**Floor-mounted six-axis robot arm**

**Who and why**
- For fabrication shops that weld and handle parts on two shifts. They maintain their own machines, so a crash or a worn motor must not cost them a new arm.

**Performance**
- Payload 25 kg, its centre up to 90 mm beyond the tool face and 80 mm off its axis.
- Reach 1,710 mm to the wrist centre.
- A wire feeder of up to 18 kg rides on the elbow, on the user's own bracket.
- Speeds: three main axes 170°/s, next two 370°/s, last 550°/s.
- Base swings 150° each way; wrist bends 120° each way.
- Repeatability ±0.1 mm.
- Holds its pose, fully loaded, when power fails.

**Limits**
- Arm under 300 kg.
- Base, with its sockets, within 500 mm front to back and 400 mm across.
- Spatter and grinding dust; no hosing down.

**Must fit**
- Floor plate: four M16 on a 300 mm square.
- Tools: ISO 9409-1-63-4-M6.
- Our cabinet: three-phase 200 V, motors of 6,100 W in all, plugs of sizes 24B and 6B to EN 175301-801.

**Ownership**
- 20,000 running hours before overhaul.
- Any motor can be changed on site without taking off a link.
- An axis that overruns at full speed must spoil only a cheap part, never a casting.
- Positions survive four weeks without power.

**Business**
- 600 a year.
- Factory cost under €11,000, without cabinet.
- We have general machine, sheet-metal, welding and assembly shops, and regular suppliers of castings, forgings, mouldings, gears, heat treatment, coatings, wiring and drive parts.

**Design reasoning**

**What the shoulder must hold**

The shoulder decides most of this arm. With the links level, 25 kg at the tool face and the links' own weight ask an estimated 1,140 N·m of J2. The payload's centre, 90 mm further out, adds 25 × 9.81 × 0.09 = 22, and an 18 kg feeder about 200: 1,360 N·m, held for as long as the user likes. J3 holds about 465 by the same reckoning.

A spring or gas balancer would let me use a smaller J2 motor, but it is one more wearing part for the user and takes room behind the shoulder. I take a 2.5 kW motor instead. The other five must then share 3,600 W: 1.2 kW each for J1 and J3, and 400 W each for the wrist. Three motor sizes for six axes also help the cost and the user's spares shelf.

J3's motor could sit at the shoulder and work through a parallel link. On the elbow its 7.2 kg costs J2 only 7.2 × 9.81 × 0.76 = 54 N·m, and there are no extra pivots or limits on folding. It goes on the elbow.

The links are 185 mm out to J2, 760 mm to J3, then 750 mm along and 150 mm up to the wrist centre: 185 + 760 + 765 = 1,710 mm.

**Iron below, aluminium above**

J2 gives 1,460 N·m lasting, so 100 are spare: 13 kg at the elbow. Iron is about 2.6 times as dense as aluminium, so an elbow housing of more than 8 kg in aluminium would use up that margin if cast in iron, and this one is well above that. Elbow, forearm, wrist housing and forearm covers are therefore A356. Base, turret and lower arm are ductile iron, which is cheaper and stiffer. The first two cost J2 nothing, and the lower arm's weight acts at about half the elbow's lever.

All are sand cast. At 600 a year die-casting tools for parts this size would not pay, and weldments would need jigs and much more cutting. A core gives the lower arm a box section behind an open cable channel. At mid-length the box alone has a section modulus near 88,000 mm³, so J2's 3,000 N·m peak makes about 34 MPa. The registers for the reducers of J1 to J5 are H7, and the forearm's two seats for J5 are jig-ground in line.

**Six drives**

J1 must swing 150° each way with the wires inside, so its centre stays open. The motor stands on the turret, 120 mm off the axis, and drives a 27:93 spur pair into a hollow cycloidal reducer; 3.44 × 36.75 = 126.6 in all. It gives 590 N·m lasting and 1,750 peak. At full stretch the inertia is about 247 kg·m², so it reaches 195°/s in half a second. The reducer's two ball rows also carry the robot. They act 197 mm apart, so the worst moment, 5,030 N·m, puts 26 kN on a row rated at 76 kN static.

J2 and J3 have cycloidal reducers of ratio 145 and 121, with their motors coaxial. J3 gives 500 N·m. Motor speeds at 200°/s are 4,830 and 4,030 rpm, of 5,000 allowed.

J4 needs an open centre too. Its motor lies 51 mm above the axis and drives a 28:40 pair and a hollow strain-wave unit of ratio 50. A turned aluminium gear case holds the drive, and a turned collar carries the forearm.

For J5 and J6, motors behind the elbow with nested shafts would keep the forearm slim, but need more bevel gears and long tubes. I lay both motors across the forearm, 200 and 310 mm behind the wrist, each with a toothed belt under a side cover. J5's belt turns a strain-wave unit of ratio 80 in one cheek of the fork. J6's turns a shaft through the other cheek, then a mitre pair and a unit of ratio 50.

The payload's centre lies √(205² + 80²) = 220 mm from the wrist centre: 54 N·m, about 56 with the wrist itself. J4 gives 68 and J5 60. J6 needs 20 and gives 33.

The spur gears are 16MnCr5, hobbed, case-hardened and superfinished. Flank grinding would cost more, so I leave backlash for the quench: 0.22 mm at J1. At the wrist centre that is 0.22 ÷ 93 ÷ 36.75 × 1,710 = 0.11 mm of lost motion. Wrist shafts are 42CrMo4, turned and ground.

**What gives way in a crash**

J1 at full speed and stretch carries an estimated 1,430 J. A rigid stop would pass that to a casting. Instead, J1 to J3 strike posts of 42CrMo4, each with a urethane band for light touches. J1's and J2's posts yield at about 2,200 N·m, or 48 kN at the band, and harden to 70 kN; over 25 mm that takes 1.2 to 1.75 kJ. J3's posts stand in aluminium, so each has a 42 mm steel bush, whose bell mouth spreads the bend and whose width spreads the load.

**Wires, dust and sockets**

The wires rise through a 42 mm bore at J1 and pass a 26 mm bore at J4. They lie loose there and twist over about 300 mm, between clamps with rubber liners. Past J2 and J3 they loop outside in sleeves, and between the loops run under a flat cover on the lower arm. Lids are laser-cut 2 mm steel. Every room with plugs has a die-cut gasket.

The connector box points backwards. On a side it would make the base 177 + 263 = 440 mm wide, over the limit. The two sockets stand one above the other, so their levers swing free. A small board behind them shares out the encoder lines and the backup current.

**Building and mending it**

The J1 reducer is bolted into the turret, and the turret onto the base. J2's drive, the lower arm, the elbow with its drives, the collar and the forearm follow. The harnesses are threaded through the open bores with their plugs on; then the clamps close, J6's motor goes in, and the lids go on.

J4's motor is unplugged through the cable box and drawn out through a hatch behind it. J5's and J6's come out under the forearm covers; the other three stand outside. Each joint has a pair of reamed holes for a gauge pin, which resets zero afterwards. The backup pack hangs from its own lid and is changed with the cabinet on.

**Check against the brief**

The model does not yet show two changes called for below: it still has no stops at J4 and J5, and no marked places for a hoist's sling.

- Payload, offsets and feeder: met on holding torque at J4 to J6; at J5 the payload's 54 N·m leave 6 for a wrist of about 2. Not shown at J2 and J3, whose 7% spare rests on estimated masses. The links must be weighed before release, and the elbow and forearm castings lightened if they are over.
- Reach: met, 1,710 mm.
- Speeds: met by gearing, at 195, 200, 200, 420, 420 and 620°/s for 170, 370 and 550. J5's motor then turns at 5,600 of its 6,000 rpm.
- Swing and bend: met, 170° and 140° each way for 150° and 120°.
- Repeatability: to be tested. J1's lost motion is the largest known share; the reducers' own has still to be added.
- Holding without power: met. The brakes hold 16 × 145 = 2,320 N·m at J2 and 7 × 121 = 850 at J3; the wrist's hold 93, 104 and 65. The loads are 1,360, 465, 56, 56 and 20.
- Mass: about 240 kg estimated, to be weighed.
- Base: met, 440 × 354 mm of 500 × 400.
- Floor, tool, plugs and supply: met, with four M16 on 300 mm, a 63-4-M6 flange and 24B and 6B sockets; the motors total 6,100 W.
- Dust and spatter: to be tested. The outer loops have only their sleeves, and the lower arm's channel is open at its ends. If spatter gets in, the sleeves need a heat-proof jacket and the channel end caps.
- 20,000 hours: to be tested. J1's bearings, rated 55 kN, last (55 ÷ 26)³ million turns, or 10,000 hours at 15 rpm if the worst load never ceased. Their life at the mean load of two shifts, and that of all the reducers' gears and cranks, must be worked out. The twisting wires are the bigger doubt.
- Motor change: met at J1 and J4 to J6; missed at J2 and J3, whose motors can be reached but not yet changed safely. Each brake leaves with its motor, so the load beyond it must be propped first. A prop can slip and drop the arm, so a hoist's sling must hold it where its motor failed. One place on the forearm cannot do that for J2. With the lower arm 38° back and the forearm level, a sling 760 × sin 38° = 468 mm along the forearm hangs over J2's axis and holds nothing. The links alone, which when level ask about 740 N·m of J2 and 160 of J3, then pull the arm backwards with (740 − 160) × sin 38° − 160, or about 200 N·m. Before release the arm must therefore get two marked places, one on the forearm and one near J3. Where the second can sit clear of the cable loops, which of them serves in which pose, and the worst load on each are still to be worked out. At J4 to J6 the tool comes off first.
- Overrun: missed at J4 and J5, which have no stops; J4 could wring its wires, and J5 could drive the tool flange into the forearm. Before release both must get stops with a cheap part that gives way, sized from each axis's energy at full speed; each will lose some of its swing, but J5 must keep 120° each way. J6 needs none: it can turn on without striking the arm, and only the tool's own hoses could wind up. Not shown at J1 and J2: a post is sure of only 1.2 kJ, against 1,430 and 1,380 J, and the motor may still be pushing. The bend must be worked out with that push, and the post given more room to bend if it falls short. At J3 to be tested. The posts are bonded in, so renewing one means breaking the bond.
- Four weeks without power: to be tested. The 3.6 Ah pack allows 5 mA for all six encoders.
- Cost: not yet shown to be under €11,000; parts and shop hours must be priced. Three motor sizes, iron for the lower castings, unground gear flanks and flat lids serve it.

design.py (build123d, millimetres) builds the pieces and their assembly, and ends with product, the parts list, where each made piece names the folder of its shop programs. Its other words: bodies: what moves as one, the first standing still; joins: how the copies of a body hold; joints: a tree, each at 0 in the pose drawn; couples: gears, screws, belts and cables; order: each copy with the way it comes from, and how far; show: about six seconds of the product at work; stands: false if it is held, hung or bolted down; mounted: what a wall, door or bench holds; yearly: how many are made in a year; spec: the ratings, loads, sizes and flows of such a product; drives: what moves each axis; tools: tool points with their payload; unit: two parts of one bought reducer or screw; harnesses: wires and cables with their ends, holds and runs, cut to length; tolerances: datums, sizes and fits that matter, by piece. Part 1 of 5:

FILE: design.py
"""Six-axis industrial arm: 25 kg payload, 1,710 mm reach."""
import math
from dataclasses import dataclass, replace
from functools import cache

from build123d import *


# ---------------------------------------------------------------- kinds of feature

PITCH = {3: 0.5, 4: 0.7, 5: 0.8, 6: 1.0, 8: 1.25, 10: 1.5, 12: 1.75, 16: 2.0}
CLEARANCE = {3: 3.4, 4: 4.5, 5: 5.5, 6: 6.6, 8: 9, 10: 11, 12: 13.5, 16: 18}
COUNTERBORE = {3: 6.5, 4: 8, 5: 10, 6: 11, 8: 14.5, 10: 17.5, 12: 20, 16: 34}
CAP_HEAD = {3: (5.5, 2.5), 4: (7, 3), 5: (8.5, 4), 6: (10, 5), 8: (13, 6), 10: (16, 8), 12: (18, 10), 16: (24, 14)}  # ISO 4762: head, key
DRILL_POINT = 140
LEAD_IN, EDGE_BREAK = 0.5, 0.3
DRAFT = 1.5
STOCK, GRINDING = 3, 0.45  # on the milled faces of castings; on a cored face that is only ground flat
CAST_CHAMFER = 1  # round such a face, so that the wheel leaves no sharp edge
REAMING, REAMER_SHORT, DOWEL_PLAY = 0.2, 0.6, 0.02  # what a reamer takes and leaves; in the hole that slides onto a dowel
PIN_PRESS, PIN_EASE = 0.016, 0.02  # a pin's shank over, and a diamond pin's f7 head under, the nominal size
TIGHT, SLIDING = 0.012, 0.012  # bearings: inner rings are pressed on m5 journals, outer rings slide in H7 seats
END_FLOAT = 0.3  # behind a bearing that only steadies
CENTRED, IN_LINE = 0.03, 0.02  # zones of position: the seats of motors and gears; the two sides of J5
WAYS = {"+X": (1, 0, 0), "-X": (-1, 0, 0), "+Y": (0, 1, 0), "-Y": (0, -1, 0), "+Z": (0, 0, 1), "-Z": (0, 0, -1)}


def facing(way, x=0, y=0, z=0):
    """The plane through a point that looks along an axis."""
    return Plane((x, y, z), x_dir=(0, 1, 0) if "X" in way else (1, 0, 0), z_dir=WAYS[way])


def polar(radius, angle):
    return radius * math.cos(math.radians(angle)), radius * math.sin(math.radians(angle))


def circle_of(count, diameter, start=0):
    return tuple(polar(diameter / 2, start + 360 * k / count) for k in range(count))


def corners(wide, high):
    return (wide / 2, high / 2), (-wide / 2, high / 2), (-wide / 2, -high / 2), (wide / 2, -high / 2)


def oblong(x0, x1, y0, y1, r):
    """The corner circles of a rounded rectangle."""
    return (x1 - r, y1 - r, r), (x0 + r, y1 - r, r), (x0 + r, y0 + r, r), (x1 - r, y0 + r, r)


def centred(wide, high, r):
    return oblong(-wide / 2, wide / 2, -high / 2, high / 2, r)


def grown(circles, by):
    return tuple((x, y, r + by) for x, y, r in circles)


@dataclass
class Holes:
    """Drilled holes under a plane. thread: tapped depth; spot: a flat seat cut down to the plane from `above`."""
    plane: Plane
    points: tuple
    d: float
    depth: float
    thread: float = 0
    pitch: float = 0
    spot: float = 0
    above: float = 0
    reamed: bool = False
    broken: bool = False  # the jig's countersink takes EDGE_BREAK off its mouth

    @property
    def drill(self):
        size = round(self.d - self.pitch - REAMING * self.reamed + 0.001, 1)
        return math.floor(2 * size) / 2 if size > 13 else size


@dataclass
class Bore:
    """A round seat under a plane. cored: the hole that is there before; fit: a register with a lead-in; back: it is entered from its far end;
    in_line: it is fine-bored from its far end, in one clamping with the seat opposite; ground: it is jig-ground with the other seats on its axis; position: the zone that its axis keeps to."""
    plane: Plane
    d: float
    depth: float
    cored: float = 0
    above: float = 0
    fit: bool = False
    back: bool = False
    in_line: bool = False
    ground: bool = False
    position: float = 0


@dataclass
class Flat:
    """A face cut down to a plane from `above`. With a corner radius it is a pocket between walls."""
    plane: Plane
    wide: float
    high: float
    above: float
    corner: float = 0


@dataclass
class Groove:
    """A face groove under a plane, whose outer wall backs the O-ring of this bore."""
    plane: Plane
    bore: float


@dataclass
class LeadIn:
    """The chamfer at the mouth of a register that is bored from the other side."""
    plane: Plane
    d: float


@dataclass
class Rim:
    """Cut edges that a hand meets, broken by EDGE_BREAK: the outline of the faces in a plane or, with d, the mouths within that diameter round its points and within `slant` of the plane."""
    plane: Plane
    d: float = 0
    points: tuple = ((0, 0),)
    slant: float = 0.1


@dataclass(frozen=True)
class Key:
    """A parallel key to DIN 6885 A, and how deep shaft and hub are cut for it."""
    wide: int
    high: int
    long: int
    in_shaft: float
    in_hub: float


@dataclass
class Keyseat:
    """A closed keyseat under a plane, along its y."""
    plane: Plane
    key: Key


@dataclass(frozen=True)
class Bolts:
    """A pattern of cap screws. Its plane is the joint face and looks toward the heads, which bear `grip` above it."""
    points: tuple
    size: int
    length: int
    grip: float

    @property
    def thread(self):
        return math.ceil(self.length - self.grip + 1.5 * PITCH[self.size])

    def tapped(self, plane, through=0, **seat):
        pitch = PITCH[self.size]
        thread = through + 2.5 * pitch if through else self.thread
        return Holes(plane, self.points, self.size, thread + 2 * pitch, thread, pitch, **seat)

    def clear(self, plane, sunk=0, past=1):
        return Holes(plane.offset(self.grip), self.points, CLEARANCE[self.size], self.grip + past, spot=COUNTERBORE[self.size] if sunk else 0, above=sunk)

    def clear_from_joint(self, plane, past=1):
        return Holes(Plane(plane.origin, plane.x_dir, -plane.z_dir), tuple((x, -y) for x, y in self.points), CLEARANCE[self.size], self.grip + past)

    def seats(self, plane, sunk):
        return self.clear(plane, sunk, past=-self.grip)

    def places(self, joint):
        return [joint * Pos(x, y, self.grip) for x, y in self.points]


@dataclass(frozen=True)
class Dowel:
    """A pin that clocks a joint. Its plane is the screws'; half of it is pressed into what lies under that, and half slides in what lies above.
    in_link: at a reducer's output it is pressed into the link above, so that no bearing takes the force of the press."""
    at: tuple
    d: int = 6
    long: int = 16
    in_link: bool = False

    @property
    def above_d(self):
        return self.d if self.in_link else self.d + DOWEL_PLAY

    def under(self, plane):
        d, spare = (self.d + DOWEL_PLAY, 1) if self.in_link else (self.d, REAMER_SHORT)
        return Holes(plane, (self.at,), d, self.long / 2 + spare, reamed=True)

    def above(self, plane):
        (x, y), spare = self.at, REAMER_SHORT if self.in_link else 1
        return Holes(Plane(plane.origin, plane.x_dir, -plane.z_dir), ((x, -y),), self.above_d, self.long / 2 + spare, reamed=True)

    def stepped(self, plane, thick):
        """The seat above, and a narrower hole through the wall behind it: its step stops the pin, and a drift knocks the pin out."""
        seat = self.above(plane)
        return seat, Holes(seat.plane, seat.points, self.d - 1, thick + 2)

    def through(self, plane, thick):
        return Holes(plane.offset(thick), (self.at,), self.above_d, thick + 2, reamed=True)

    def place(self, joint):
        """Its reliefs look toward the joint's register."""
        x, y = self.at
        return joint * Pos(x, y) * Rot(0, 0, math.degrees(math.atan2(y, x))) * Rot(180 * self.in_link, 0, 0) * Pos(0, 0, -self.long / 2)


@dataclass(frozen=True)
class Stop:
    """A solid post of tough steel, bonded into a bored socket. Its urethane band takes a touch; in a crash the post bends over, and is then renewed."""
    shank: int
    sunk: int
    free: int
    waist: int  # just under the band
    neck: int
    band_d: int
    band_from: int
    band_high: int

    def seat(self, plane):
        return Bore(plane, self.shank, self.sunk, fit=True)


# At full speed and stretch, with payload, feeder and rotor, J1 carries 1,430 J, J2 1,380 J and J3 320 J.
# J1 and J2: the tapered post yields at 2,200 N m and gives way by 25 mm; socket and dog are sized for the 70 kN that it hardens to
LARGE_STOP = Stop(25, 45, 58, 17, 16, 28, 38, 16)
BASE_STOP = replace(LARGE_STOP, sunk=70)  # at 70 kN it bears on the mouth of its socket with 320 MPa nominal
SMALL_STOP = Stop(20, 70, 32, 20, 16, 24, 14, 14)
STOP_BUSH_D, STOP_CORE_D, BELL_R, BELL_ANGLE, BELL_DEEP = 42, 36, 100, 16, 26
ZERO_PIN, FLANGE_ZERO_PIN = 6, 4


def zero_hole(plane, at, depth, d=ZERO_PIN):
    """One of two reamed holes across a joint: a gauge pin enters both at the angle where the encoder is set."""
    return Holes(plane, (at,), d, depth, reamed=True)


def plug_hole(plane, depth, **seat):
    """A port for an M10 x 1 grease plug."""
    return Holes(plane, ((0, 0),), 10, depth, 12, 1.0, **seat)


# ---------------------------------------------------------------- axes and pose

SHOULDER_OUT, SHOULDER_UP = 185, 525
ARM_LENGTH = 760
ELBOW_OFFSET = 150
FOREARM_LENGTH = 750
FLANGE_OUT = 115
ARM_LEAN, FOREARM_RISE = 38, 36  # back from upright; up from level
ELBOW_FOLD = ARM_LEAN - FOREARM_RISE
WRIST_BEND = 90 + FOREARM_RISE

ARM = Pos(SHOULDER_OUT, 0, SHOULDER_UP) * Rot(0, -ARM_LEAN, 0)
ELBOW = ARM * Pos(0, 0, ARM_LENGTH) * Rot(0, ELBOW_FOLD, 0)
FOREARM = ELBOW * Pos(FOREARM_LENGTH, 0, ELBOW_OFFSET)
WRIST = FOREARM * Rot(0, WRIST_BEND, 0)

# ---------------------------------------------------------------- motors, reducers, gears


@dataclass(frozen=True)
class Motor:
    """A servomotor: its flange lies on z = 0, its shaft points to -z and its sockets to -y."""
    frame: int
    body: int
    cap: int
    cap_d: int
    pilot: int
    pilot_high: int
    shaft: int
    shoulder: int
    shaft_long: int
    rotor_d: int
    bolts: Bolts
    key: Key
    end: Bolts  # the thread in the shaft's end
    seal: tuple  # the oil seal that its pilot has a seat for: bore, outside, width


MAIN_MOTOR_BOLTS = Bolts(circle_of(4, 145, 45), 8, 25, 12)
WRIST_MOTOR_BOLTS = Bolts(circle_of(4, 70, 45), 4, 12, 6)
MAIN_KEY, PULLEY_KEY, MITRE_KEY = Key(8, 7, 30, 4, 3.3), Key(5, 5, 10, 3, 2.3), Key(3, 3, 10, 1.8, 1.4)  # shafts of 24, 14 and 10
PULLEY_END, MITRE_END = Bolts(((0, 0),), 5, 12, 2), Bolts(((0, 0),), 4, 10, 1.5)  # each draws a keyed hub against its shoulder, over a thick washer
PULLEY_WASHER_D, MITRE_WASHER_D, HUB_OVERHANG = 19, 13, 0.5
MAIN_MOTOR_SEAL, WRIST_MOTOR_SEAL = (30, 42, 7), (20, 30, 5)  # keep the grease of J1 to J4 from the brakes
LARGE_MOTOR = Motor(130, 150, 34, 92, 110, 6, 24, 10, 44, 80, MAIN_MOTOR_BOLTS, MAIN_KEY, Bolts(((0, 0),), 8, 20, 0), MAIN_MOTOR_SEAL)  # J2
MEDIUM_MOTOR = Motor(130, 90, 40, 92, 110, 6, 24, 10, 44, 72, MAIN_MOTOR_BOLTS, MAIN_KEY, Bolts(((0, 0),), 6, 14, 0), MAIN_MOTOR_SEAL)  # J1 and J3
SMALL_MOTOR = Motor(60, 88, 18, 54, 50, 3, 14, 4, 17, 30, WRIST_MOTOR_BOLTS, PULLEY_KEY, PULLEY_END, WRIST_MOTOR_SEAL)  # J4 to J6
HUB_SEAT, HUB_RECESS = SMALL_MOTOR.shaft_long - SMALL_MOTOR.shoulder + HUB_OVERHANG, 21  # pulleys and J4 pinion
POWER_SOCKET, ENCODER_SOCKET_Y = (0, -70, 52), -54  # main motors
CAP_FLAT_Y, PLUG_D, PLUG_LONG, PLUG_THREAD, PLUG_NUT = -34, 28, 36, 23, 4.5
SMALL_SOCKETS = (12, -30, 28), (12, -30, 56)  # power, encoder
CORD, GROOVE_WIDE, GROOVE_DEEP = 2, 2.7, 1.5  # NBR O-rings, squeezed by a quarter
THIN_CORD, THIN_GROOVE_WIDE, THIN_GROOVE_DEEP = 1.5, 2, 1.15  # round the J4 motor's pilot
SMALL_RING, MIDDLE_RING, LARGE_RING, CARRIER_RING = 42, 56, 70, 112  # bores of the O-rings in joint faces


@dataclass(frozen=True)
class Cycloidal:
    """A two-stage cycloidal reducer: its output face lies on z = 0, all else below. Depths count from that face."""
    flange_d: int
    body_d: int
    carrier_d: int
    bore: int
    long: int
    nose: int  # where the case begins
    seat: int  # the flange's joint face
    flange: int
    sun_d: int
    crank_circle: float
    gears: int  # where the first stage begins
    pins: int
    case_bolts: Bolts
    output_bolts: Bolts
    dowel: Dowel

    @property
    def ratio(self):
        return 1 + self.pins * (self.crank_circle - self.sun_d) / self.sun_d


def post_groups(*rows):
    """Screws in three groups, one over each post of a carrier. Rows are (radius, angles within the group)."""
    return tuple(polar(radius, post + angle) for post in (90, 210, 330) for radius, angles in rows for angle in angles)


J1_REDUCER = Cycloidal(250, 214, 184, 64, 66, 8, 46, 38, 72, 121.5, 67, 52, Bolts(circle_of(20, 230, 9), 8, 40, 27),
                       Bolts(post_groups((68, (-26, 0, 26))), 12, 40, 23), Dowel(polar(78, 103), in_link=True))
J2_REDUCER = Cycloidal(238, 190, 150, 38, 70, 7, 34, 14, 20, 92, 71, 40, Bolts(circle_of(16, 212), 10, 30, 14),
                       Bolts(post_groups((63, (-31, 0, 31)), (45, (-22, 22))), 10, 45, 29), Dowel((45, 49), in_link=True))
J3_REDUCER = Cycloidal(165, 138, 120, 24, 60, 8, 33, 16, 15, 60, 2, 40, Bolts(circle_of(16, 152, 11.25), 6, 30, 16),
                       Bolts(post_groups((47, (-13, 13)), (31, (0,))), 10, 40, 25), Dowel(polar(50, 117), in_link=True))  # first stage on the output side, ahead of the motor's shaft
CRANK_GEAR_WIDE, INPUT_SLEEVE_D = 9, 36
# J1's main bearings stand back to back at 40 degrees, 197 apart where they act. Each has 44 balls (55 kN, 76 kN static), and its inner race in the carrier
MAIN_BALL, MAIN_BALL_CIRCLE, MAIN_RING = 12, 186, (190, 204, 15)
MAIN_ROWS = -J1_REDUCER.nose - MAIN_RING[2] / 2, 2 - J1_REDUCER.long + MAIN_RING[2] / 2


@dataclass(frozen=True)
class StrainWave:
    """A strain-wave unit with a crossed roller bearing: its output face lies on z = 0, all else below."""
    flange_d: int
    body_d: int
    pilot_d: int
    output_d: int
    bore: int
    long: float
    nose: int
    flange_from: int
    flange_to: int
    hub_d: int  # of the wave generator
    case_bolts: Bolts
    output_bolts: Bolts
    dowel: Dowel
    bearings: tuple = ()  # of the wave generator, in the output flange and in the case: bore, outside, width
    spigot: tuple = ()  # on the output face: diameter, height


J4_REDUCER = StrainWave(142, 118, 112, 100, 35, 46, 6, 22, 32, 55, Bolts(circle_of(12, 130, 15), 5, 20, 10), Bolts(circle_of(8, 80, 22.5), 8, 20, 10),
                        Dowel((40, 0), in_link=True), ((45, 58, 7), (55, 72, 9)))
J5_REDUCER = StrainWave(110, 88, 88, 64, 0, 29.5, 7, 17, 24, 25, Bolts(circle_of(12, 100, 15), 4, 16, 7), Bolts(circle_of(8, 36, 22.5), 6, 14, 7),
                        Dowel((21, 0), 4, 10, in_link=True), ((8, 22, 7), (25, 37, 7)), (22, 6))
J6_REDUCER = StrainWave(93, 72, 56, 48, 16, 37, 3, 9, 16, 22, Bolts(circle_of(8, 83, 22.5), 4, 14, 7), Bolts(circle_of(6, 28), 5, 12, 4.5),
                        Dowel(polar(17, 90), 4, 10, in_link=True))

# Spur gears. After hardening, seat and face are ground true to the pitch line; the flanks are superfinished, not ground
J1_MODULE, J1_PINION_TEETH, J1_GEAR_TEETH = 2, 27, 93
J4_MODULE, J4_PINION_TEETH, J4_GEAR_TEETH = 1.5, 28, 40
THINNING = {J1_MODULE: 0.11, J4_MODULE: 0.085}  # of each tooth: half the backlash
J1_CENTRES = J1_MODULE * (J1_PINION_TEETH + J1_GEAR_TEETH) / 2
J4_CENTRES = J4_MODULE * (J4_PINION_TEETH + J4_GEAR_TEETH) / 2
CENTRE_GEAR_Z, CENTRE_GEAR_WIDE, CENTRE_GEAR_SHOULDER = 270, 14, 21
CENTRE_GEAR_BORE, CENTRE_GEAR_PILOT = 53, 64
CENTRE_GEAR_BOLTS = Bolts(circle_of(6, 90), 5, 20, CENTRE_GEAR_WIDE)
J1_PINION_LONG, J1_PINION_WIDE, J1_PINION_HUB, J1_PINION_SEAT, J1_PINION_RECESS = 44, 18, 42, 35, 34
PINION_WASHER_D, PINION_WASHER_THICK = 30, 5
J4_GEAR_WIDE, J4_GEAR_PILOT, J4_PINION_HUB, J4_PINION_LONG = 10, 39, 30, 22
J4_GEAR_BOLTS = Bolts(circle_of(6, 46), 3, 16, J4_GEAR_WIDE)

# Ball bearings (open in the grease; the trunnion's and the one at the J6 pulley are sealed) and lip seals: bore, outside, width
CENTRE_BEARING, TRUNNION_BEARING, CROSS_BEARING, DRIVE_BEARING = (60, 78, 10), (40, 52, 7), (15, 28, 7), (15, 35, 11)
J1_SEAL, J4_SEAL, CROSS_SEAL, END_CAP_THICK = (50, 68, 8), (32, 42, 7), (18, 26, 4), 4
RUBBER_GRIP, LIP_GRIP, BARB = 0.12, 0.3, 0.7  # a side: seals and grommets in their holes, lips on their tubes
SHEET = 2
GASKET, GASKET_FITTED, FOAM, FOAM_FITTED = 1, 0.85, 1.5, 1  # rubber under stiff covers, foam under sheet lids: as cut and as fitted
LID_GRIP = SHEET + FOAM_FITTED
ARM_BUNDLE_D, LEAD_D = 11.5, 7  # the wires, where they are gripped
# A bolted clamp anchors each end of the lengths that twist at J1 and J4. Its halves squeeze a slit rubber liner onto the degreased wires
JAW, JAW_BORE, JAW_HOLES = (44, 16, 16), 20, ((-16, 0), (16, 0))
TRUNK_GRIP, WRIST_GRIP, LINER_FLANGE = 14, 7, (26, 2)  # on bundles of 14.9 and 7.6
SLEEVE_D, LEAD_SLEEVE_D = 37, 21  # over the arm's loops, and over the leads of the main motors

# ---------------------------------------------------------------- base

BASE_FOOT_R, BASE_TOP_R, BASE_HIGH, BASE_WALL, BASE_CEILING = 155, 133, 184, 13, 160
BASE_BOSS_R, BASE_BOSS_TOP = 116, 190
ANCHORS = Bolts(corners(300, 300), 16, 45, 20)
FOOT_THICK, FOOT_RIB_HIGH = 22, 50
FOOT_OUTLINE = (212, 0, 27), (118, 62, 6), (118, -62, 6)
FOOT_HOLLOW = (240, 0, 15), (160, 26, 10), (160, -26, 10)  # between the ribs
FOOT_SLOPE = (135, FOOT_RIB_HIGH + 1), (216, FOOT_THICK), (250, FOOT_THICK), (250, FOOT_RIB_HIGH + 1)
DATUM_PAD = oblong(100, 157, -72, 72, 6)
BOX_BACK, BOX_HALF = -229, 103
BOX_OUTLINE = oblong(BOX_BACK, -60, -BOX_HALF, BOX_HALF, 16)
BOX_ROOM = oblong(BOX_BACK + 14, -80, 14 - BOX_HALF, BOX_HALF - 14, 12)  # ends short of the seat of the J1 output screws
BOX_WINDOW = oblong(-79, 79, -67, 67, 8)
PANEL_FACE, PANEL_THICK = facing("-X", BOX_BACK - 1, 0, 90), 4
PANEL_BOLTS = Bolts(corners(172, 150) + ((86, 0), (-86, 0)), 5, 12, PANEL_THICK + GASKET_FITTED)
BATTERY_FACE = facing("+Z", -192, 0, BASE_BOSS_TOP)
BATTERY_LID = oblong(-29, 29, -66, 66, 8)
BATTERY_WELL = oblong(-17, 19, -46, 46, 8)
BATTERY_LID_BOLTS = Bolts(corners(40, 114), 4, 10, LID_GRIP)
BOX_FLOOR, BOX_CEILING = 12, 164
LEAD_CLIP, LEAD_CLIP_BORE = (14, 10, 8), 3.2  # keeps the battery's plug under its lid
LEAD_CLIP_FACE = facing("-Z", BATTERY_FACE.origin.X, -56, BOX_CEILING)
J1_OUTPUT = facing("-Z", z=186)
BASE_SEAT = facing("+Z", z=J1_OUTPUT.origin.Z)
J1_TUBE_FACE = facing("-Z", z=163)
J1_TUBE_D, J1_TUBE_BORE, J1_TUBE_FLANGE, J1_TUBE_LONG = 50, 42, 84, 148
J1_TUBE_BOLTS = Bolts(circle_of(4, 72, 45), 5, 12, 4)
BAR_FACE = facing("-Z", -100, 0, 45)
BAR_BOLTS = Bolts(((0, 78), (0, -78)), 6, 12, 3)
BAR_WIDE, BAR_LONG = 20, 170
TRUNK_JAW_BOLTS = Bolts(JAW_HOLES, 5, 30, BAR_BOLTS.grip + JAW[2])
J1_STOP_R = 143
J1_STOP, STOP_WELL = facing("+Z", -J1_STOP_R, 0, 155), (34, 76)  # the post stands in a well, which gives it length and room to bend
STOP_WALL, STOP_WALL_EDGE = 54, ((26, -82, 24), (66, -30, 30), (120, -14), (120, 30))  # a solid wall from side to side of the box holds its socket: thickness, half its outline
J1_ZERO = polar(148, 215)  # with the turret straight ahead
GREASE_ROOM, GREASE_RISER = (104, 4), 45  # under the carrier
J1_FILL = facing("+Y", 0, BASE_TOP_R + 2.5, 172)  # grease enters under the reducer, and drains there
BASE_PORTS = [plug_hole(J1_FILL, J1_FILL.origin.Y - GREASE_RISER)]
EARTH_FACE = facing("-Y", -203, -BOX_HALF - 2, 70)
EARTH_BOLT = Bolts(((0, 0),), 8, 20, 2.4)  # for the site's earth lead, on a boss that is left bare
BASE_SIDE_HOLES = [PANEL_BOLTS.tapped(PANEL_FACE), EARTH_BOLT.tapped(EARTH_FACE, through=18), *BASE_PORTS]
RATING_PLATE = 80, 46, 0.6
RATING_PLATE_X, RATING_PLATE_Z = -174, 131
BASE_TOOLING = Holes(facing("+Z", z=BASE_BOSS_TOP + STOCK + 1), circle_of(3, 208, 60), 10, 36, 16, 1.0)  # hold it on the mill, and are then plugged
BASE_DOWELS = Holes(facing("-Z"), ((149, 63), (149, -63), (-190, 0)), 8, 24)  # hold it on the mill; reamed for dowels on site
BASE_CUTS = [
    Flat(facing("-Z", -26), 416, 364, STOCK),
    Bore(J1_TUBE_FACE.offset(STOCK), 157, STOCK, cored=40),
    J1_TUBE_BOLTS.tapped(J1_TUBE_FACE),
    Groove(J1_TUBE_FACE, MIDDLE_RING),
    BAR_BOLTS.tapped(BAR_FACE),
    BASE_DOWELS,
    ANCHORS.clear_from_joint(Plane.XY, past=STOCK),
    Flat(facing("+Z", z=BASE_BOSS_TOP), 242, 250, STOCK),
    Flat(BATTERY_FACE, 62, 136, STOCK),
    Bore(facing("+Z", z=BASE_BOSS_TOP), J1_REDUCER.carrier_d, BASE_BOSS_TOP - J1_OUTPUT.origin.Z, cored=40, fit=True),
    Bore(BASE_SEAT, *GREASE_ROOM, cored=40),
    Bore(BASE_SEAT.offset(-GREASE_ROOM[1]), J1_TUBE_D + 2, 23, cored=40, fit=True),
    Holes(BASE_SEAT, ((0, GREASE_RISER),), 10, 16),
    Groove(BASE_SEAT, CARRIER_RING),
    J1_REDUCER.dowel.above(J1_OUTPUT),
    zero_hole(facing("+Z", z=BASE_HIGH), J1_ZERO, 12),
    Holes(BASE_SEAT, tuple((x, -y) for x, y in J1_REDUCER.output_bolts.points), CLEARANCE[12], 27),
    ANCHORS.seats(Plane.XY, 4),
    BATTERY_LID_BOLTS.tapped(BATTERY_FACE),
    Flat(J1_STOP, *STOP_WELL, BASE_HIGH + 1 - J1_STOP.origin.Z, corner=10),
    Holes(J1_STOP, ((0, 0),), BASE_STOP.shank, BASE_STOP.sunk + REAMER_SHORT, reamed=True),
    Flat(PANEL_FACE, 190, 168, GRINDING),
]
BASE_RIMS = [
    *[Rim(face) for face in (facing("-Z"), BATTERY_FACE)],
    Rim(facing("-Z"), 2 * BASE_FOOT_R - BASE_WALL),
    Rim(facing("-Z"), CLEARANCE[ANCHORS.size], ANCHORS.points + BASE_DOWELS.points),
    Rim(facing("+Z", z=FOOT_THICK), COUNTERBORE[ANCHORS.size], ANCHORS.points, 1),
    Rim(facing("+Z", -J1_STOP_R, 0, BASE_HIGH), math.hypot(*STOP_WELL)),
    Rim(facing("+Z", *J1_ZERO, BASE_HIGH), ZERO_PIN),
]

# ---------------------------------------------------------------- turret

J1_SEAT = J1_OUTPUT.offset(-J1_REDUCER.seat)
TURRET_UNDERSIDE, TURRET_PARTING, DECK_Z, BAY_TOP, BAY_WALL = 238, 244, 316, 404, 8
TURRET_RIM = (0, 229), (128, 229), (131, TURRET_UNDERSIDE), (157, TURRET_UNDERSIDE), (162, TURRET_PARTING), (161, 271, 6), (146, 273, 10), (96, 304, 10), (0, 304)
GEAR_CASE_OUTLINE = (120, 66, 22), (-130, 50, 18), (-132, -53, 18), (116, -50, 18)
BAY_OUTLINE = (116, 41, 14), (-14, 41, 14), (-33, 21, 14), (-33, -54, 14), (116, -54, 14)
J1_MOTOR_ANGLE = 135
J1_MOTOR_FACE = Plane((*polar(J1_CENTRES, J1_MOTOR_ANGLE), 322), x_dir=(*polar(1, J1_MOTOR_ANGLE), 0), z_dir=(0, 0, 1))
MOTOR_PAD = oblong(-67, 67, -67, 67, 16)
UPRIGHT_FACE_Y, UPRIGHT_CREASE_Y, UPRIGHT_BACK_Y = -73, -46, 6
UPRIGHT_FACE = (SHOULDER_OUT, SHOULDER_UP, 121), (-36, 385, 16), (-36, 274, 16), (124, 274, 16), (182, 357, 34)
UPRIGHT_BACK = (SHOULDER_OUT, SHOULDER_UP, 91), (-8, 380, 16), (-8, 280, 16), (118, 280, 16), (156, 356, 34)
J2_OUTPUT_Y = -110
J2_OUTPUT = facing("-Y", SHOULDER_OUT, J2_OUTPUT_Y, SHOULDER_UP)
J2_SEAT = J2_OUTPUT.offset(-J2_REDUCER.seat)
J2_MOTOR_FACE = facing("+Y", SHOULDER_OUT, 46, SHOULDER_UP)
PORT_FACE = facing("-Y", 98, UPRIGHT_FACE_Y + 1, 339)
PORT_THREAD, PORT_PITCH, PORT_FLANGE, PORT_LONG = 36, 2, 64, 22
J2_STOPS = [facing("-Y", x, UPRIGHT_FACE_Y, z) for x, z in ((64, 376), (185, 347))]
J2_CASE_DOWEL = Dowel(polar(106, 11.25))
J2_ZERO = polar(106, 123.75)  # through the reducer's flange, with the lower arm upright
J2_POCKET_D, J2_POCKET_DEEP, MOTOR_REGISTER = 172, 50, 10  # the crank gears sweep 166
CLIP_BOLT = Bolts(((0, 0),), 6, 10, 2)  # spare threads for the clips of the tool's hoses
TURRET_CLIP = facing("-Y", 203, UPRIGHT_FACE_Y, 396)
BAY_FACE = facing("+Y", 68, 50, 362)
BAY_LID, BAY_WINDOW = oblong(-54, 54, -34, 34, 6), oblong(-39, 39, -24, 24, 10)
BAY_BOLTS = Bolts(corners(94, 54), 5, 12, LID_GRIP)
BAY_GROMMETS = (-20, 0), (20, 0)  # to the J1 and J2 motors
GROMMET_HOLE, J1_CABLE_HOLE = 30, 44  # the motors' plugs pass the holes
CLAMP_PLATE_FACE = facing("+Y", 0, -TRUNK_JAW_BOLTS.grip, 346)  # its plate holds the harness's clamp on the J1 axis, and is screwed on through the window
CLAMP_PLATE_BOLTS = Bolts(((37, -6), (37, -26)), 6, 12, BAR_BOLTS.grip)
CLAMP_PLATE_HOLES = CLAMP_PLATE_BOLTS.tapped(CLAMP_PLATE_FACE)
CLAMP_PLATE, CLAMP_PLATE_BOSS = ((37, 0, 8), (-16, 0, 8), (21, -16, -8), (37, -26, 8)), oblong(26, 52, -60, 5, 8)
DOG_FACE = facing("-Z", J1_STOP_R, 0, 239)
DOG_BOLTS, DOG_DOWEL = Bolts(((0, 29), (0, -29)), 10, 30, 14), Dowel((0, 0), 16, 32)  # the hardened dowel takes a crash's 70 kN at 350 MPa of shear
DOG_THICK, DOG_WIDE, DOG_ROOT, DOG_TIP, DOG_HIGH = 24, 78, 23, 14, 46
J1_CHAMBER_D, J1_CHAMBER_DEEP, J1_REGISTER_DEEP = 199, 58, 21
GATE_PAD, GATE_HIGH, GATE_CUT = oblong(-196, -140, -25, 25, 6), 20, -159  # where the casting is gated; the stub is milled flush with the rim
J1_DRAIN = Plane((*polar(163, -36), 256), x_dir=(0, 0, 1), z_dir=(*polar(1, -36), 0))
J1_VENT = Plane((*polar(J1_CENTRES + 66.5, J1_MOTOR_ANGLE), 307), x_dir=(0, 0, 1), z_dir=J1_MOTOR_FACE.x_dir)  # grease leaves above gears and bearing, level with the seal
J2_FILL = facing("+Z", SHOULDER_OUT, 28, SHOULDER_UP + 68)
TURRET_PORTS = [plug_hole(J1_DRAIN, 66), plug_hole(J1_VENT, 38), plug_hole(J2_FILL, 22)]
# These hold it on the mill, clear of the grease chamber. Two are reamed with the centre gear's bearing seat, and set the zero for the J1 motor's register
TURRET_TOOLING = [Holes(facing("-Z", z=236), (polar(145, -51), polar(145, 120)), 9, 44, reamed=True), Holes(facing("-Z", z=236), ((-132, 48),), 9, 82)]
RIM_LUG = polar(150, -51), 16  # place, radius
# Three M12 eyebolts to DIN 580 (240 kg each on a slanted sling) lift the robot, folded for transport; they come out before it runs
EYEBOLT, EYEBOLT_SEAT, EYEBOLT_BOSS = Bolts(((0, 0),), 12, 20, 0), 38, 35
EYEBOLT_BOSSES = [facing("+Z", *polar(141, angle), 287) for angle in (66, 285)]  # so high that the 54 mm eye turns clear of the cone
EYEBOLT_FACES = *EYEBOLT_BOSSES, facing("+Z", -118, -18, DECK_Z - 2)
TURRET_CUTS = [
    Flat(J1_SEAT, 262, 262, STOCK),
    Flat(DOG_FACE.shift_origin((152, 0, DOG_FACE.origin.Z)), 44, 96, 8, corner=10),
    Flat(facing("-Z", GATE_CUT - 21, 0, TURRET_UNDERSIDE + 35), 42, 84, 35, corner=10),
    Bore(J1_SEAT, J1_REDUCER.body_d, J1_REGISTER_DEEP, cored=186, fit=True, position=CENTRED),
    Bore(J1_SEAT.offset(-J1_REGISTER_DEEP), J1_CHAMBER_D, J1_CHAMBER_DEEP - J1_REGISTER_DEEP - 8, cored=186),
    Bore(J1_SEAT.offset(8 - J1_CHAMBER_DEEP), J1_CHAMBER_D - 5, 8, cored=36),
    Bore(J1_SEAT.offset(-J1_CHAMBER_DEEP), CENTRE_BEARING[1] + SLIDING, 11 + END_FLOAT, cored=36, fit=True, ground=True, position=CENTRED),
    Bore(J1_SEAT.offset(-J1_CHAMBER_DEEP - 11 - END_FLOAT), J1_SEAL[1], 11 - END_FLOAT, cored=36, fit=True),
    Bore(J1_SEAT.offset(-J1_CHAMBER_DEEP - 22), J1_CABLE_HOLE, 9, cored=36),
    J1_REDUCER.case_bolts.tapped(J1_SEAT),
    DOG_BOLTS.tapped(DOG_FACE),
    DOG_DOWEL.under(DOG_FACE),
    zero_hole(facing("-Z", *J1_ZERO, TURRET_UNDERSIDE), (0, 0), 39),
    *TURRET_TOOLING,
    Flat(J1_MOTOR_FACE, 134, 134, STOCK + 1, corner=10),
    Bore(J1_MOTOR_FACE, MEDIUM_MOTOR.pilot, 8, fit=True, position=CENTRED),
    Bore(J1_MOTOR_FACE.offset(-8), 64, 52),
    MAIN_MOTOR_BOLTS.tapped(J1_MOTOR_FACE),
    *[EYEBOLT.tapped(face, spot=EYEBOLT_SEAT, above=STOCK + 1) for face in EYEBOLT_FACES],
    Flat(J2_SEAT, 242, 242, STOCK),
    Bore(J2_SEAT, J2_REDUCER.body_d, 36, cored=150, fit=True),
    Bore(J2_SEAT.offset(-36), J2_POCKET_D, J2_POCKET_DEEP - 36, cored=102),
    Bore(J2_SEAT.offset(-J2_POCKET_DEEP), LARGE_MOTOR.pilot + 1, J2_MOTOR_FACE.origin.Y - MOTOR_REGISTER - J2_SEAT.origin.Y - J2_POCKET_DEEP, cored=102),
    Bore(facing("-Y", *J2_MOTOR_FACE.origin).offset(MOTOR_REGISTER), LARGE_MOTOR.pilot, MOTOR_REGISTER + STOCK + 1, cored=102, fit=True, back=True, position=CENTRED),  # in one clamping with the reducer's
    J2_REDUCER.case_bolts.tapped(J2_SEAT),
    J2_CASE_DOWEL.under(J2_SEAT),
    zero_hole(J2_SEAT, J2_ZERO, 12),
    CLIP_BOLT.tapped(TURRET_CLIP),
    *[LARGE_STOP.seat(stop) for stop in J2_STOPS],
    Bore(PORT_FACE.offset(1), PORT_FLANGE + 1, 1),
    Holes(PORT_FACE, ((0, 0),), PORT_THREAD, 22, 18, PORT_PITCH),
    Flat(J2_MOTOR_FACE, 136, 136, STOCK),
    LeadIn(J2_MOTOR_FACE, LARGE_MOTOR.pilot),
    MAIN_MOTOR_BOLTS.tapped(J2_MOTOR_FACE),
    Flat(BAY_FACE, 118, 74, 6, corner=10),
    BAY_BOLTS.tapped(BAY_FACE, through=14),
]
TURRET_RIMS = [
    *[Rim(face) for face in (J1_SEAT, J1_MOTOR_FACE, J2_SEAT, J2_MOTOR_FACE)],
    *[Rim(face, EYEBOLT_SEAT, slant=STOCK) for face in EYEBOLT_FACES],
    Rim(facing("-Z", z=TURRET_UNDERSIDE), TURRET_TOOLING[0].d, TURRET_TOOLING[0].points + TURRET_TOOLING[1].points),
    Rim(facing("-Z", *J1_ZERO, TURRET_UNDERSIDE), ZERO_PIN),
    Rim(PORT_FACE.offset(1), PORT_FLANGE + 1),
    Rim(TURRET_CLIP, CLIP_BOLT.size),
    Rim(BAY_FACE.offset(STOCK), 140, slant=STOCK - 0.1),
]

# ---------------------------------------------------------------- lower arm: z along it, x forward

ARM_OUTLINE = (0, 0, 84), (1336, 390, -1300), (0, ARM_LENGTH, 83), (42, 590, 150), (-8, 110, 100)
ARM_CHANNEL = (0, 0, 75), (1336, 390, -1316), (0, ARM_LENGTH, 68), (42, 590, 136), (-8, 110, 86)
ARM_FACE_Y, ARM_FLOOR_Y, ARM_PARTING_Y, ARM_BACK_Y, ARM_CRANK_Y = -188, -141, -125, -104, -84
ARM_HUB_Y, ARM_TOP_HUB_Y, ARM_EDGE = -146, -150, 7
ARM_LOWER_RAMP, ARM_RAMP_SKEW = (30, 150), 28
ARM_UPPER_RAMP, ARM_CRANK = (640, 750), (500, 610)
ARM_CORE = (-18, 140, 40), (1336, 390, -1314), (-22, 600, 48), (-68, 560, 28), (-68, 170, 28)  # box section behind the cable channel
ARM_CORE_Y = -133, -112
ARM_CORE_WINDOWS = (-32, 245), (-38, 380), (-34, 510)
J3_OUTPUT_Y, ARM_RECESS = -85, 42
J2_SCREW_SEAT, J3_SCREW_SEAT = 146, 112
ARM_J2_FACE = facing("-Y", y=J2_OUTPUT_Y)
ARM_J3_FACE = facing("-Y", 0, J3_OUTPUT_Y, ARM_LENGTH)
ARM_COVER_FACE = facing("-Y", y=ARM_FACE_Y)
ARM_COVER = (36, 186, 6), (1336, 390, -1309), (34, 598, 6), (-92, 612, 6), (-93, 172, 6)
ARM_COVER_BOLTS = Bolts(((-92, 176), (34, 190), (-92, 390), (16, 390), (-90, 608), (30, 594)), 6, 12, 2)
ARM_CLAMPS = (-18, 202), (-18, 554)
CLAMP_BOLTS = Bolts(((-22, 0), (22, 0)), 5, 12, 2)
CLAMP_SIZE, CLAMP_AXIS = (58, 24, 45), 23
ARM_VENTS = [Holes(facing("+Y", x, ARM_BACK_Y + rise, z), ((0, 0),), 9, 10 + rise, broken=not rise) for (x, z), rise in zip(ARM_CORE_WINDOWS, (0, 0, 5))]  # also hold it on the mill
ARM_SEATS, ARM_REGISTER = (facing("+Y", y=J2_OUTPUT_Y), facing("+Y", 0, J3_OUTPUT_Y, ARM_LENGTH)), 5
J2_DRAIN = facing("-Z", 0, ARM_PARTING_Y, -84.5)  # grease leaves through the hubs
J3_DRAIN = Plane((polar(83, 150)[0], -98, ARM_LENGTH + polar(83, 150)[1]), x_dir=(0, 1, 0), z_dir=(polar(1, 150)[0], 0, polar(1, 150)[1]))
ARM_PORTS = [plug_hole(J2_DRAIN, 82, broken=True), plug_hole(J3_DRAIN, 81, broken=True)]
J3_ZERO_R, J3_ZERO_ANGLE, J3_ZERO_FOLD = 102, 8, 77  # the hole in the elbow's face meets the arm's with the forearm folded so far down
ARM_ZERO_HOLES = [
    zero_hole(facing("+Y", J2_ZERO[0], ARM_BACK_Y, J2_ZERO[1]), (0, 0), 40),
    zero_hole(facing("+Y", 0, ARM_CRANK_Y, ARM_LENGTH), polar(J3_ZERO_R, J3_ZERO_FOLD - J3_ZERO_ANGLE), 36),
    Holes(facing("-Y", 0, ARM_FLOOR_Y, ARM_LENGTH), (polar(J3_ZERO_R, J3_ZERO_ANGLE - J3_ZERO_FOLD),), CLEARANCE[ZERO_PIN], 23),
]
ARM_CUTS = [
    Bore(facing("+Y", y=ARM_BACK_Y), J2_REDUCER.body_d + 6, ARM_BACK_Y - J2_OUTPUT_Y - ARM_REGISTER, above=1),
    Bore(ARM_SEATS[0].offset(ARM_REGISTER), J2_REDUCER.carrier_d, ARM_REGISTER, fit=True),
    Flat(ARM_SEATS[1].offset(ARM_REGISTER), 156, 156, STOCK),
    Bore(ARM_SEATS[1].offset(ARM_REGISTER), J3_REDUCER.carrier_d, ARM_REGISTER, fit=True),
    *[cut for seat, bore, deep in zip(ARM_SEATS, (SMALL_RING, CARRIER_RING), (20, 16)) for cut in (Groove(seat, bore), Holes(seat, ((0, 0),), 16, deep))],
    *J2_REDUCER.dowel.stepped(ARM_J2_FACE, J2_REDUCER.output_bolts.grip + 2),
    J3_REDUCER.dowel.above(ARM_J3_FACE),
    *ARM_ZERO_HOLES,
    Bore(ARM_J2_FACE.offset(J2_REDUCER.output_bolts.grip + 2), J2_SCREW_SEAT, 2, above=2),
    J2_REDUCER.output_bolts.clear(ARM_J2_FACE),
    Bore(ARM_J3_FACE.offset(ARM_RECESS), J3_SCREW_SEAT, ARM_RECESS - J3_REDUCER.output_bolts.grip, above=2),
    J3_REDUCER.output_bolts.clear(ARM_J3_FACE),
    ARM_COVER_BOLTS.tapped(ARM_COVER_FACE),
]
ARM_RIMS = [
    *[Rim(face) for face in (facing("+Y", y=ARM_BACK_Y), ARM_SEATS[1].offset(ARM_REGISTER))],
    Rim(facing("-Y", y=ARM_FLOOR_Y), J2_SCREW_SEAT, slant=1),
    Rim(facing("-Y", y=ARM_FLOOR_Y), ZERO_PIN, (J2_ZERO,)),
    *[Rim(hole.plane, hole.d, hole.points, 1.1) for hole in ARM_ZERO_HOLES],
    Rim(ARM_J2_FACE.offset(J2_REDUCER.output_bolts.grip), J2_REDUCER.dowel.d, (J2_REDUCER.dowel.at,)),
]

# ---------------------------------------------------------------- elbow: origin on J3, x along the forearm

ELBOW_WALL = 8
ELBOW_FACE_Y, CABLE_BOX_Y = -76, -198
ELBOW_PLATE = (0, 0, 106), (225, -30, -90), (232, 90, 22), (60, 150, 30)
ELBOW_REAR = (152, 206, 18), (104, 232, 18), (34, 232, 18), (34, 92, 18), (152, 92, 18)
REAR_ROOM = (148, 204, 12), (104, 229, 12), (42, 229, 12), (42, 108, 12), (148, 108, 12)
ELBOW_REAR_Y = -73, 62
BARREL_R, BARREL_FROM, BARREL_TO = 97, 92, 268
NECK_BLEND = 20
RESTING_PAD = oblong(124, 204, 118, 196, 12)  # it lies on this while it is milled
NECK_SECTIONS = (92, -12, -20, 20, 22), (130, 5, 50, 42, 52), (165, 8, 130, 68, 84)  # ellipses: x, y, z, half length, half width
NECK_ROOM = (103, -6, 10), (150, 56, 10), (146, 116, 10), (56, 116, 10), (0, 0, -86)
CABLE_BOX = (221, 134, 20), (221, 256, 18), (198, 274, 18), (140, 276, 18), (120, 160, 20), (172, 119, 20), (208, 121, 20)
CABLE_BOX_FACE = facing("-Y", y=CABLE_BOX_Y)
CABLE_BOX_BOLTS = Bolts(((206, 277), (137, 279), (115, 176), (202, 114), (228, 178)), 6, 14, LID_GRIP)
CABLE_BOX_WINDOW = (214, 131, 6), (214, 252, 6), (194, 264, 6), (148, 266, 6), (126, 158, 7), (170, 123, 7), (204, 127, 6)  # in its gasket
ELBOW_CLAMP_AT, ELBOW_CLAMP_ANGLE = (156, 152), -40
CONDUIT_NOTCH, NOTCH_WALL = 50, (22.5, 35)  # the wall lies between these distances from the clamp
NOTCH_PLANE = Plane(CABLE_BOX_FACE.location * Pos(*ELBOW_CLAMP_AT) * Rot(0, 0, ELBOW_CLAMP_ANGLE) * Rot(90, 0, 0))
FEEDER_PAD = oblong(190, 248, 238, 276, 8)
FEEDER_PAD_Y = -135
FEEDER_FACE = facing("+X", 245, -63, 267)
FEEDER_BOLTS = Bolts(((-38, -7), (-23, -7), (-8, -7)), 8, 12, 4)
J3_OUTPUT = facing("-Y", y=J3_OUTPUT_Y)
J3_SEAT = J3_OUTPUT.offset(-J3_REDUCER.seat)
J3_MOTOR_FACE = Plane((0, 10, 0), x_dir=(0, 0, 1), z_dir=(0, 1, 0))
J3_STOPS = [facing("-Y", x, ELBOW_FACE_Y, z) for x, z in (polar(130, 26), polar(130, 53))]
STOP_LUG_ROOT = (0, 0, 70), (100, -10, 30)  # a solid lug ties both stops to the hub and the lower wall
REAR_FACE = facing("+Y", 58, 67, 154)
REAR_COVER, REAR_WINDOW = oblong(-29, 29, -57, 57, 8), oblong(-19, 19, -41, 41, 12)
REAR_BOLTS = Bolts(corners(42, 98), 5, 12, LID_GRIP)
REAR_GROMMET = 0, 0
# The J4 motor lies above the axis. It is unplugged through the cable box, and unscrewed and drawn out through the hatch behind it
HATCH_FACE = facing("-X", 12, 0, ELBOW_OFFSET + J4_CENTRES)
HATCH, HATCH_PAD, HATCH_OPENING = (108, 86), (112, 92), (76, 68)
HATCH_BOLTS = Bolts(corners(92, 68), 5, 12, LID_GRIP)
J4_PLUG_ROOM = oblong(150, 206, 194, 256, 6)
ELBOW_JAW_FACE, JAW_NICHE = facing("-Y", 80, ELBOW_REAR_Y[0] + ELBOW_WALL + JAW[2], 210), oblong(32, 140, 182, 238, 12)  # the wrist harness's fixed clamp
ELBOW_JAW_BOLTS = Bolts(tuple((y, x) for x, y in JAW_HOLES), 5, 35, ELBOW_WALL + JAW[2])
GEAR_CASE_D, GEAR_CASE_THICK, GEAR_CHAMBER_D, GEAR_CASE_WALL = 176, 44, 66, 10
BARREL_FACE = facing("+X", BARREL_TO, 0, ELBOW_OFFSET)
GEAR_CASE_SEAT = BARREL_FACE.offset(-GEAR_CASE_THICK)
GEAR_CASE_BOLTS, GEAR_CASE_DOWEL = Bolts(circle_of(8, 158, 135)[:7], 8, 50, 35), Dowel(polar(79, 292.5))
J4_PORTS = [facing("+X", 74, y, 18) for y in (-24, 38)]  # in the gear case, behind holes in the barrel: grease enters under the gear and leaves by the pinion
J4_PORT_MOUTHS, J4_PORT_ACCESS = [facing("+Y", GEAR_CASE_SEAT.origin.X + port.origin.Z, BARREL_R + 1, ELBOW_OFFSET + port.origin.Y) for port in J4_PORTS], 18
J4_ZERO = polar(79, 244)  # through the forearm's root and the collar into the gear case, with J5 parallel to J3
J3_FILL = Plane((polar(107, 200)[0], -18, polar(107, 200)[1]), x_dir=(0, 1, 0), z_dir=(polar(1, 200)[0], 0, polar(1, 200)[1]))
ELBOW_PORTS = [plug_hole(J3_FILL, 45)]
ELBOW_TOOLING = [Holes(facing("-Y", y=ELBOW_FACE_Y - 1), (polar(92, 150), polar(92, 235), polar(92, 305)), 8, 92),  # hold it on the mill
                 Holes(facing("+Y", 170, 44.5, 260), ((-12, 0), (12, 0)), 10, 14, 12, 1.0)]  # these two are then plugged
BARREL_LUG, BARREL_LUG_X = (34, 22), BARREL_TO - 19
BARREL_LUGS = [polar(BARREL_R - 2, angle) for angle in (228, 312)]  # about J4
MARK_PAD, MARK_PAD_Y = oblong(238, 264, 150, 182, 5), -104  # beside the collar, for the J4 zero mark

ELBOW_CUTS = [
    Flat(J3_MOTOR_FACE, 134, 134, 40, corner=10),
    LeadIn(J3_MOTOR_FACE, MEDIUM_MOTOR.pilot),
    MAIN_MOTOR_BOLTS.tapped(J3_MOTOR_FACE),
    Bore(facing("-Y", y=ELBOW_FACE_Y), J3_REDUCER.flange_d + 2, J3_SEAT.origin.Y - ELBOW_FACE_Y, cored=120),
    Bore(J3_SEAT, J3_REDUCER.body_d, 42, cored=100, fit=True),
    Bore(J3_SEAT.offset(-42), MEDIUM_MOTOR.pilot, 21, cored=100, fit=True, back=True, position=CENTRED),  # in one clamping with the reducer's
    J3_REDUCER.case_bolts.tapped(J3_SEAT),
    zero_hole(facing("-Y", y=ELBOW_FACE_Y), polar(J3_ZERO_R, J3_ZERO_ANGLE), 12),
    *[cut for stop in J3_STOPS for cut in (Bore(stop.offset(12), STOP_BUSH_D + 8, 12), Bore(stop, STOP_BUSH_D, SMALL_STOP.sunk, fit=True))],
    Flat(facing("-Y", 170, CABLE_BOX_Y, 198), 146, 200, STOCK),
    CABLE_BOX_BOLTS.tapped(CABLE_BOX_FACE),
    Flat(BARREL_FACE, 216, 216, 7),
    Bore(BARREL_FACE, GEAR_CASE_D, GEAR_CASE_THICK, cored=134, fit=True),
    GEAR_CASE_BOLTS.tapped(GEAR_CASE_SEAT),
    GEAR_CASE_DOWEL.under(GEAR_CASE_SEAT),
    Flat(REAR_FACE, 66, 122, STOCK, corner=10),
    REAR_BOLTS.tapped(REAR_FACE, through=14),
    Flat(FEEDER_FACE, 168, 34, BARREL_TO + 2 * STOCK - FEEDER_FACE.origin.X, corner=10),
    FEEDER_BOLTS.tapped(FEEDER_FACE),
    *[Bore(mouth, J4_PORT_ACCESS, mouth.origin.Y - port.origin.X) for mouth, port in zip(J4_PORT_MOUTHS, J4_PORTS)],
    Flat(HATCH_FACE, HATCH_PAD[0] + 2, HATCH_PAD[1] + 2, GRINDING),
]
ELBOW_RIMS = [
    *[Rim(face) for face in (BARREL_FACE, CABLE_BOX_FACE, REAR_FACE)],
    *[Rim(mouth, J4_PORT_ACCESS, slant=15) for mouth in J4_PORT_MOUTHS],
    Rim(facing("-Y", y=ELBOW_FACE_Y), J3_REDUCER.flange_d + 2),
    Rim(facing("-Y", y=ELBOW_FACE_Y), ZERO_PIN, (polar(J3_ZERO_R, J3_ZERO_ANGLE),)),
    Rim(FEEDER_FACE, 172, slant=5),
]
ELBOW_SIDE_HOLES = [HATCH_BOLTS.tapped(HATCH_FACE), ELBOW_JAW_BOLTS.clear(ELBOW_JAW_FACE, past=1 - JAW[2]), *ELBOW_PORTS]

# J4 gear case, on its seat in the barrel
J4_MOTOR_FACE = Plane((0, J4_CENTRES, 0), x_dir=(0, 1, 0), z_dir=(0, 0, -1))
GEAR_CASE_HOLES = GEAR_CASE_BOLTS.clear_from_joint(Plane.XY)
GEAR_CASE_CUTS = [
    J4_REDUCER.case_bolts.tapped(Plane.XY.offset(GEAR_CASE_THICK)),
    GEAR_CASE_HOLES,
    GEAR_CASE_DOWEL.above(Plane.XY),
    zero_hole(Plane.XY.offset(GEAR_CASE_BOLTS.grip), J4_ZERO, 12),
    Bore(J4_MOTOR_FACE, SMALL_MOTOR.pilot, SMALL_MOTOR.shoulder + J4_PINION_LONG + 1, fit=True, position=CENTRED),
    Bore(J4_MOTOR_FACE, SMALL_MOTOR.pilot + 2 * THIN_GROOVE_WIDE, THIN_GROOVE_DEEP, cored=SMALL_MOTOR.pilot),
    WRIST_MOTOR_BOLTS.tapped(J4_MOTOR_FACE),
    *[plug_hole(port, 58, spot=14, above=13) for port in J4_PORTS],
]

# Collar, on the J4 output
J4_OUTPUT = BARREL_FACE.offset(J4_REDUCER.flange_to)
COLLAR_REAR_R, COLLAR_FRONT_R, COLLAR_SKIRT, COLLAR_THICK, COLLAR_ROOM = 92, 87, 30, 20, 146
ROOT_PILOT, ROOT_PILOT_HIGH = 116, 3
ROOT_BOLTS = Bolts(tuple(polar(76, side + angle) for side in (0, 180) for angle in (-24, 0, 24)), 8, 25, 13)
ROOT_DOWEL = Dowel(polar(70, 90))
J4_TUBE_D, J4_TUBE_BORE, J4_TUBE_FLANGE, J4_TUBE_LONG = 32, 26, 64, 90
J4_TUBE_SEAT = J4_REDUCER.output_bolts.grip
J4_TUBE_BOLTS = Bolts(circle_of(3, 54), 4, 10, 3)
COLLAR_HOLES = [J4_REDUCER.output_bolts.clear(Plane.XY), zero_hole(Plane.XY.offset(COLLAR_THICK), J4_ZERO, COLLAR_THICK + COLLAR_SKIRT + 2)]
COLLAR_CUTS = [
    *J4_REDUCER.dowel.stepped(Plane.XY, J4_TUBE_SEAT),
    ROOT_BOLTS.tapped(Plane.XY.offset(COLLAR_THICK)),
    ROOT_DOWEL.under(Plane.XY.offset(COLLAR_THICK)),
    J4_TUBE_BOLTS.tapped(Plane.XY.offset(J4_TUBE_SEAT), through=J4_TUBE_SEAT),
]

# ---------------------------------------------------------------- forearm: origin at the wrist centre

ROOT_X = J4_OUTPUT.origin.X + COLLAR_THICK - FOREARM_LENGTH
FOREARM_HALF, FORK_R, FORK_GAP = 60, 68, 36
FOREARM_SECTION = (54, 43, 10), (-54, 43, 10), (-55.5, 0, 10), (-46, -40, 18), (46, -40, 18), (55.5, 0, 10)
FOREARM_ROOM = oblong(-40, 40, -51, 46, 10)
FOREARM_ROOM_X = ROOT_X + 14, -184
FORK_ROOT, FORK_SCOOP = -128, -186
CHEEK_RELIEF = (FORK_GAP - 1, 14), (47, 30), (55.5, 52), (56, 80)  # lets the flange swing to 140 degrees
J5_BELT_SPAN, J6_BELT_SPAN = 200, 310
MOTOR_SEAT_Y = 48
J5_MOTOR_SEAT, J6_MOTOR_SEAT = facing("-Y", -J5_BELT_SPAN, -MOTOR_SEAT_Y), facing("+Y", -J6_BELT_SPAN, MOTOR_SEAT_Y)
MOTOR_WINDOW, PLUG_WINDOW = oblong(-34, 34, -33, 33, 6), oblong(-34, 60, -33, 33, 6)
MOTOR_PLATE, MOTOR_PLATE_THICK, BELT_TAKE_UP = oblong(-50, 50, -33, 33, 8), 5, 3
MOTOR_PLATE_BOLTS = Bolts(corners(82, 44), 5, 12, MOTOR_PLATE_THICK)
NEAR_SIDE, FAR_SIDE = facing("-Y", y=-FOREARM_HALF), facing("+Y", y=FOREARM_HALF)
COVER_REAR, COVER_HALF = -406, 51
COVER_OUTLINE = (0, 0, FORK_R - 1), (-80, COVER_HALF + 50, -50), (COVER_REAR + 7, COVER_HALF - 7, 7), (COVER_REAR + 7, 7 - COVER_HALF, 7), (-80, -COVER_HALF - 50, -50)
COVER_CROWN = (0, 0, 44), (-42, 77.5, -40), (-378, 23.5, 14), (-378, -23.5, 14), (-42, -77.5, -40)
COVER_FLANGE, COVER_HIGH, COVER_WALL, CROWN_SLOPE, COVER_SCALLOP = 5, 17, 4, 12, 16
COVER_BOLTS = Bolts(tuple((x, z) for x in (-398, -271, -149, -42) for z in (-44, 44)) + ((61, 0),), 5, 12, GASKET_FITTED + COVER_FLANGE - 0.5)
J5_OUTPUT = facing("+Y", y=-30)
J5_SEAT = facing("-Y", y=J5_OUTPUT.origin.Y - J5_REDUCER.flange_from)
TRUNNION_SEAT = facing("+Y", y=50)
TRUNNION_D, TRUNNION_FLANGE = 54, 78
TRUNNION_BOLTS = Bolts(circle_of(6, 67), 4, 14, 5)
ROOT_FACE = facing("-X", ROOT_X)
J4_CABLE_HOLE = 30  # wider than the tube's rounded mouth
FOREARM_JAW_FACE, FOREARM_JAW_BOSS = facing("-Y", -374), oblong(-11, 11, -25, 25, 6)  # the wrist harness's turning clamp
FOREARM_JAW_BOLTS = Bolts(ELBOW_JAW_BOLTS.points, 5, 60, MOTOR_SEAT_Y)
J5_ZERO = polar(50, 30)  # through the far cheek, where the cover's gasket shuts it, with the wrist straight
CHEEK_CLIP = CLIP_BOLT.tapped(Plane(Rot(0, 76, 0) * facing("+X", FORK_R, 48).location))
FOREARM_CUTS = [
    *[Flat(facing(way, (ROOT_X + ROOT_BOLTS.grip + 85) / 2, y), 85 - ROOT_X - ROOT_BOLTS.grip, 160, 7, corner=10) for way, y in (("-Y", -FOREARM_HALF), ("+Y", FOREARM_HALF))],
    *[Flat(facing(way, ROOT_X + ROOT_BOLTS.grip + 18, y), 36, 160, 22, corner=10) for way, y in (("-Y", -FOREARM_HALF - 7), ("+Y", FOREARM_HALF + 7))],
    *[Flat(facing(way, -262, y), 236, 72, FOREARM_HALF - MOTOR_SEAT_Y, corner=10) for way, y in (("-Y", -MOTOR_SEAT_Y), ("+Y", MOTOR_SEAT_Y))],
    Bore(NEAR_SIDE, J5_REDUCER.flange_d + 1, FOREARM_HALF + J5_SEAT.origin.Y, cored=78),
    Bore(J5_SEAT, J5_REDUCER.body_d, 12, cored=78, fit=True, ground=True),
    J5_REDUCER.case_bolts.tapped(J5_SEAT, through=11),
    Bore(FAR_SIDE, TRUNNION_FLANGE + 2, FOREARM_HALF - TRUNNION_SEAT.origin.Y, cored=44),
    Bore(TRUNNION_SEAT, TRUNNION_D, 15, cored=44, fit=True, ground=True, position=IN_LINE),
    TRUNNION_BOLTS.tapped(TRUNNION_SEAT, through=14),
    zero_hole(FAR_SIDE, J5_ZERO, FOREARM_HALF - FORK_GAP + 2),
    *[MOTOR_PLATE_BOLTS.tapped(seat, through=9) for seat in (J5_MOTOR_SEAT, J6_MOTOR_SEAT)],
    *[COVER_BOLTS.tapped(side) for side in (NEAR_SIDE, FAR_SIDE)],
    Flat(ROOT_FACE, 180, 180, 2 * STOCK),
    Bore(ROOT_FACE, ROOT_PILOT, ROOT_PILOT_HIGH + 1, fit=True),
    Holes(ROOT_FACE, ROOT_BOLTS.points, CLEARANCE[8], ROOT_BOLTS.grip + 1),
    ROOT_DOWEL.above(facing("+X", ROOT_X)),
    Holes(facing("-X", ROOT_X, *J4_ZERO), ((0, 0),), CLEARANCE[8], 30),
    Bore(ROOT_FACE.offset(-ROOT_PILOT_HIGH - 1), J4_CABLE_HOLE, 12),
    FOREARM_JAW_BOLTS.clear(FOREARM_JAW_FACE, past=1 - JAW[2]),
]
